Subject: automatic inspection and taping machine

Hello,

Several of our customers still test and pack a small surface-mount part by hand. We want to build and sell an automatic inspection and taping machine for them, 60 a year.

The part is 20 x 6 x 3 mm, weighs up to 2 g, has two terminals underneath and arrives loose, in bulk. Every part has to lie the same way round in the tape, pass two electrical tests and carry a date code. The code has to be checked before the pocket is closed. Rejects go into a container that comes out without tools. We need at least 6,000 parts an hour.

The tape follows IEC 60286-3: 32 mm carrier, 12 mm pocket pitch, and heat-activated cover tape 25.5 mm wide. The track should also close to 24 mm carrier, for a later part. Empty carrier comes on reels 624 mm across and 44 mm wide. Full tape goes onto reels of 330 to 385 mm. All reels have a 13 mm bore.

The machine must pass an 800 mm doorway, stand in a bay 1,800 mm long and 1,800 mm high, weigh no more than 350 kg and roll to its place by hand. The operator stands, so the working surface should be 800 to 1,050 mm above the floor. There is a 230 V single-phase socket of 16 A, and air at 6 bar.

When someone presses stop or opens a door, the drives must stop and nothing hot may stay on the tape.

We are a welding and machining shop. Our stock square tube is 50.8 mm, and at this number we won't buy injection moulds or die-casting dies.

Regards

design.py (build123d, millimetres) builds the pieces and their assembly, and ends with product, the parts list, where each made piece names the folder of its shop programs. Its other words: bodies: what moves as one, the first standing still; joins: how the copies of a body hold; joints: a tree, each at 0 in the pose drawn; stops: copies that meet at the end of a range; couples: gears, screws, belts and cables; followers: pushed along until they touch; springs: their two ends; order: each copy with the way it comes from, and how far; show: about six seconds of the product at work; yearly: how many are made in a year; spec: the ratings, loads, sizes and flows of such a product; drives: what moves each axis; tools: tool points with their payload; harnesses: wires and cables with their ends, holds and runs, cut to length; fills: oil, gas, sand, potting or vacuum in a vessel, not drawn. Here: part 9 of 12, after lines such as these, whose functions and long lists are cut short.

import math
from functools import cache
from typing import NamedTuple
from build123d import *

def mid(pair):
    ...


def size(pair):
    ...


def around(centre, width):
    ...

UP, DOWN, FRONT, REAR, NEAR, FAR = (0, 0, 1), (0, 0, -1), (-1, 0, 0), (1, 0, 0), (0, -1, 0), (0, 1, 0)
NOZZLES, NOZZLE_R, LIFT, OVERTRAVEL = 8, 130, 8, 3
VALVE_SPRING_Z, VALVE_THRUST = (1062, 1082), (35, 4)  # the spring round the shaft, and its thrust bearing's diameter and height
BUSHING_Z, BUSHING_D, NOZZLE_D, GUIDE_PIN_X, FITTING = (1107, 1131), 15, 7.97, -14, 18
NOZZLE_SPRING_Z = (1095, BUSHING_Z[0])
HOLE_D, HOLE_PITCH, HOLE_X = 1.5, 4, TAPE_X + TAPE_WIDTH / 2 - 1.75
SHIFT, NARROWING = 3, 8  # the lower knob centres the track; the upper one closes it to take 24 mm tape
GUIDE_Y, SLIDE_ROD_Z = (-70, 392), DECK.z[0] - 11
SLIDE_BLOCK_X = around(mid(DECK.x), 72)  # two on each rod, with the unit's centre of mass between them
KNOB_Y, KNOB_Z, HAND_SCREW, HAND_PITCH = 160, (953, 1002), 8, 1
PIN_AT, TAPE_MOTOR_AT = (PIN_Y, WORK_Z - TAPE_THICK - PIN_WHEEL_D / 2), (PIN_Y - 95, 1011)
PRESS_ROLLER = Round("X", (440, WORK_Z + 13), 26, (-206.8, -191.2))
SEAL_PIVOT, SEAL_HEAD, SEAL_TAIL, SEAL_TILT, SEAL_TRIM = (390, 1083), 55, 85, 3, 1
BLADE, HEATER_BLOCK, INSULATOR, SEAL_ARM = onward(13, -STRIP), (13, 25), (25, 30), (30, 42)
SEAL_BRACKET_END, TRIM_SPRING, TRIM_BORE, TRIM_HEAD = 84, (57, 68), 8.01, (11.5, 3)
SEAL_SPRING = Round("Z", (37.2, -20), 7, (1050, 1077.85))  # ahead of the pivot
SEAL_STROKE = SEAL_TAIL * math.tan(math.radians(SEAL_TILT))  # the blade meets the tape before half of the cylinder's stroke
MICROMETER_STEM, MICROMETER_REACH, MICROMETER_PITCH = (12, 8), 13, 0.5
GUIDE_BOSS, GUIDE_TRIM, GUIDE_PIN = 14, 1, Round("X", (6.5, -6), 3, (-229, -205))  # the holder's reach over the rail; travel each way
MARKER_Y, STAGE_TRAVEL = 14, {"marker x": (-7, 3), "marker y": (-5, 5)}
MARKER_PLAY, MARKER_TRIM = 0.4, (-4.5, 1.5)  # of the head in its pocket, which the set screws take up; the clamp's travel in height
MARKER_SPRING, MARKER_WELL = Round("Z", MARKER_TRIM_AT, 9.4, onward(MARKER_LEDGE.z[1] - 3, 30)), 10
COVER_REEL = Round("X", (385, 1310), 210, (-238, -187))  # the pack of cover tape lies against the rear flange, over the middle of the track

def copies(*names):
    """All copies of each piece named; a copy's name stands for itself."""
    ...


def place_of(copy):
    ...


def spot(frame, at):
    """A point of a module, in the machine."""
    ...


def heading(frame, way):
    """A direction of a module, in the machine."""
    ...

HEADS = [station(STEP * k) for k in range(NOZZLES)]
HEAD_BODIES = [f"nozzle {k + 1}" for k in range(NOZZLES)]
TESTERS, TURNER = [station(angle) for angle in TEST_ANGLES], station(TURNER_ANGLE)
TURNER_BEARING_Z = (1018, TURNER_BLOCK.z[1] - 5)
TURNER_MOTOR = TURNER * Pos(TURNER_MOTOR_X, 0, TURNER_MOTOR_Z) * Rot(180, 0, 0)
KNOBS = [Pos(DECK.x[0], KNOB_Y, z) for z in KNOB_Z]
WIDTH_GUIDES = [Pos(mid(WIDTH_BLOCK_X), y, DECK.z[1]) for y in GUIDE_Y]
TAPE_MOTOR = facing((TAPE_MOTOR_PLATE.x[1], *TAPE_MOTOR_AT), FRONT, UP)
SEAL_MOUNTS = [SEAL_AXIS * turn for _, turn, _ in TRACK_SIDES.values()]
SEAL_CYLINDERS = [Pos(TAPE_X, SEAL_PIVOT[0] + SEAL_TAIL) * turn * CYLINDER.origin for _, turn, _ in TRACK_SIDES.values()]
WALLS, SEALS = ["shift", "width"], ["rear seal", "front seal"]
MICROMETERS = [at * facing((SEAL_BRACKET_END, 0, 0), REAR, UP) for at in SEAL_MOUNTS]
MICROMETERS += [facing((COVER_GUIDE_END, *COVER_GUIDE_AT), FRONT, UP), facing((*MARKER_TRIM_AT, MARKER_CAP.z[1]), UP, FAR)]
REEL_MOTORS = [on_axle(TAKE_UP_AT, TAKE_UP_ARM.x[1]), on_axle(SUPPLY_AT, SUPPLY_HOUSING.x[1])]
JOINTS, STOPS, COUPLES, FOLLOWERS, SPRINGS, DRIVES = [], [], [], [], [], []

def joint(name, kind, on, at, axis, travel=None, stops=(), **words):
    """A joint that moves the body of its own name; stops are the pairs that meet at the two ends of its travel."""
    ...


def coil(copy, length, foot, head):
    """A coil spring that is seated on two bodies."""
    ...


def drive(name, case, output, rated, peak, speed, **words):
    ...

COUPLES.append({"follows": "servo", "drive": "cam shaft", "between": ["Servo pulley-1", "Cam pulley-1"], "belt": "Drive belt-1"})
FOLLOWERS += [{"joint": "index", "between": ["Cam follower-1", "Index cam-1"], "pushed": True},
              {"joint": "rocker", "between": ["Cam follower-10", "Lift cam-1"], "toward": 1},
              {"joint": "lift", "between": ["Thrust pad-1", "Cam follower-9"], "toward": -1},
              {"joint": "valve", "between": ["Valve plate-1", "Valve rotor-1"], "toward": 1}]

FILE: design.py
drive("cam shaft", "Servo case-1", "Servo shaft-1", 7, 21, 720)  # 2.4 N m through 24 : 72
coil("Valve spring-1", size(VALVE_SPRING_Z), "lift", "valve")
for k, (head, name) in enumerate(zip(HEADS, HEAD_BODIES), 1):
    joint(name, "slide", "lift", spot(head, (0, 0, mid(BUSHING_Z))), UP, (0, OVERTRAVEL),
          ((f"Nozzle clamp-{k}", f"Nozzle bushing-{k}"), (f"Nozzle-{k}", f"Nozzle bushing-{k}")))
    coil(f"Nozzle spring-{k}", size(NOZZLE_SPRING_Z), name, "lift")

# Turner
joint("turner", "hinge", "frame", spot(TURNER, (0, 0, mid(TURNER_BEARING_Z))), UP, (-180, 180))
joint("turner motor", "hinge", "frame", TURNER_MOTOR.position, UP)
COUPLES.append({"follows": "turner motor", "drive": "turner", "between": ["Turner motor pulley-1", "Turner pulley-1"], "belt": "Turner belt-1"})
drive("turner", "Turner motor case-1", "Turner motor shaft-1", 0.3, 0.4, 1800)

# Tape unit and sealer
joint("shift", "slide", "frame", (mid(SLIDE_BLOCK_X), GUIDE_Y[0], SLIDE_ROD_Z), REAR, (-SHIFT, SHIFT), [("Shift nut-1", stop) for stop in copies("Shift stop")])
joint("width", "slide", "shift", WIDTH_GUIDES[0].position, REAR, (0, NARROWING), [("Front wall-1", stop) for stop in copies("Width stop")])
for k, (slide, carrier) in enumerate((("shift", "frame"), ("width", "shift"))):
    joint(f"{slide} knob", "hinge", carrier, KNOBS[k].position, FRONT)
    COUPLES.append({"follows": slide, "drive": f"{slide} knob", "ratio": HAND_PITCH / 360, "between": [f"{slide.capitalize()} nut-1", f"Hand screw-{k + 1}"]})
joint("pin wheel", "hinge", "shift", (HOLE_X, *PIN_AT), FRONT)
joint("tape motor", "hinge", "shift", TAPE_MOTOR.position, FRONT)
joint("press roller", "hinge", "shift", PRESS_ROLLER.origin.position, REAR)
COUPLES.append({"follows": "tape motor", "drive": "pin wheel", "between": ["Tape motor pulley-1", "Pin pulley-1"], "belt": "Tape belt-1"})
drive("pin wheel", "Tape motor case-1", "Tape motor shaft-1", 0.9, 1.2, 600)
for k, (side, wall) in enumerate(zip(("rear", "front"), WALLS), 1):
    mount, turns = SEAL_MOUNTS[k - 1], 360 * SEAL_TRIM / MICROMETER_PITCH
    joint(f"{side} micrometer", "screw", wall, MICROMETERS[k - 1].position, heading(mount, REAR), (-turns, turns), pitch=MICROMETER_PITCH)
    joint(f"{side} trim", "slide", wall, spot(mount, (SEAL_ARM[1], 0, 0)), heading(mount, REAR), (-SEAL_TRIM, SEAL_TRIM))
    joint(f"{side} seal", "hinge", f"{side} trim", spot(mount, (mid(SEAL_ARM), 0, 0)), REAR, (0, SEAL_TILT))
    joint(f"{side} ram", "slide", wall, SEAL_CYLINDERS[k - 1].position, UP, (0, SEAL_STROKE))
    FOLLOWERS += [{"joint": f"{side} trim", "between": [f"Seal pivot-{k}", f"Micrometer thimble-{k}"], "toward": 1},
                  {"joint": f"{side} seal", "between": [f"Seal anvil-{k}", f"Seal cylinder rod-{k}"], "toward": -1}]
    coil(f"Trim spring-{k}", size(TRIM_SPRING), wall, f"{side} trim")
    coil(f"Seal spring-{k}", size(SEAL_SPRING.ends), wall, f"{side} seal")
    drive(f"{side} ram", f"Seal cylinder-{k}", f"Seal cylinder rod-{k}", 40, 47, 100)

# A spring holds the cover guide, and another the print head, against its micrometer
for k, (name, carrier, slider, travel) in enumerate((("guide", "width", "Guide rod-1", around(0, 2 * GUIDE_TRIM)), ("marker", "marker y", "Marker clamp-1", MARKER_TRIM)), 3):
    at, outward = MICROMETERS[k - 1], heading(MICROMETERS[k - 1], UP)
    joint(f"{name} micrometer", "screw", carrier, at.position, outward, [360 * end / MICROMETER_PITCH for end in travel], pitch=MICROMETER_PITCH)
    joint(f"{name} trim", "slide", carrier, place_of(slider).position, outward, travel)
    FOLLOWERS.append({"joint": f"{name} trim", "between": [slider, f"Micrometer thimble-{k}"], "toward": 1})
coil("Trim spring-3", size(TRIM_SPRING), "width", "guide trim")
coil("Marker spring-1", size(MARKER_SPRING.ends), "marker y", "marker trim")

# Marker stage, reels, rollers and dancers
for name, carrier, way, pair in (("marker x", "shift", REAR, ("Stage saddle-1", "Stage base-1")), ("marker y", "marker x", FAR, ("Stage top-1", "Stage saddle-1"))):
    joint(name, "slide", carrier, place_of(pair[0]).position, way, STAGE_TRAVEL[name], (pair, pair), holds_by=list(pair))
for k, (name, carrier) in enumerate((("take-up", "shift"), ("supply", "frame"))):
    joint(name, "hinge", carrier, REEL_MOTORS[k].position, FRONT)
    drive(name, f"Reel motor case-{k + 1}", f"Reel motor shaft-{k + 1}", 1.4, 1.6, 180)
joint("cover reel", "hinge", "shift", (mid(COVER_REEL.ends), *COVER_REEL.at), REAR)
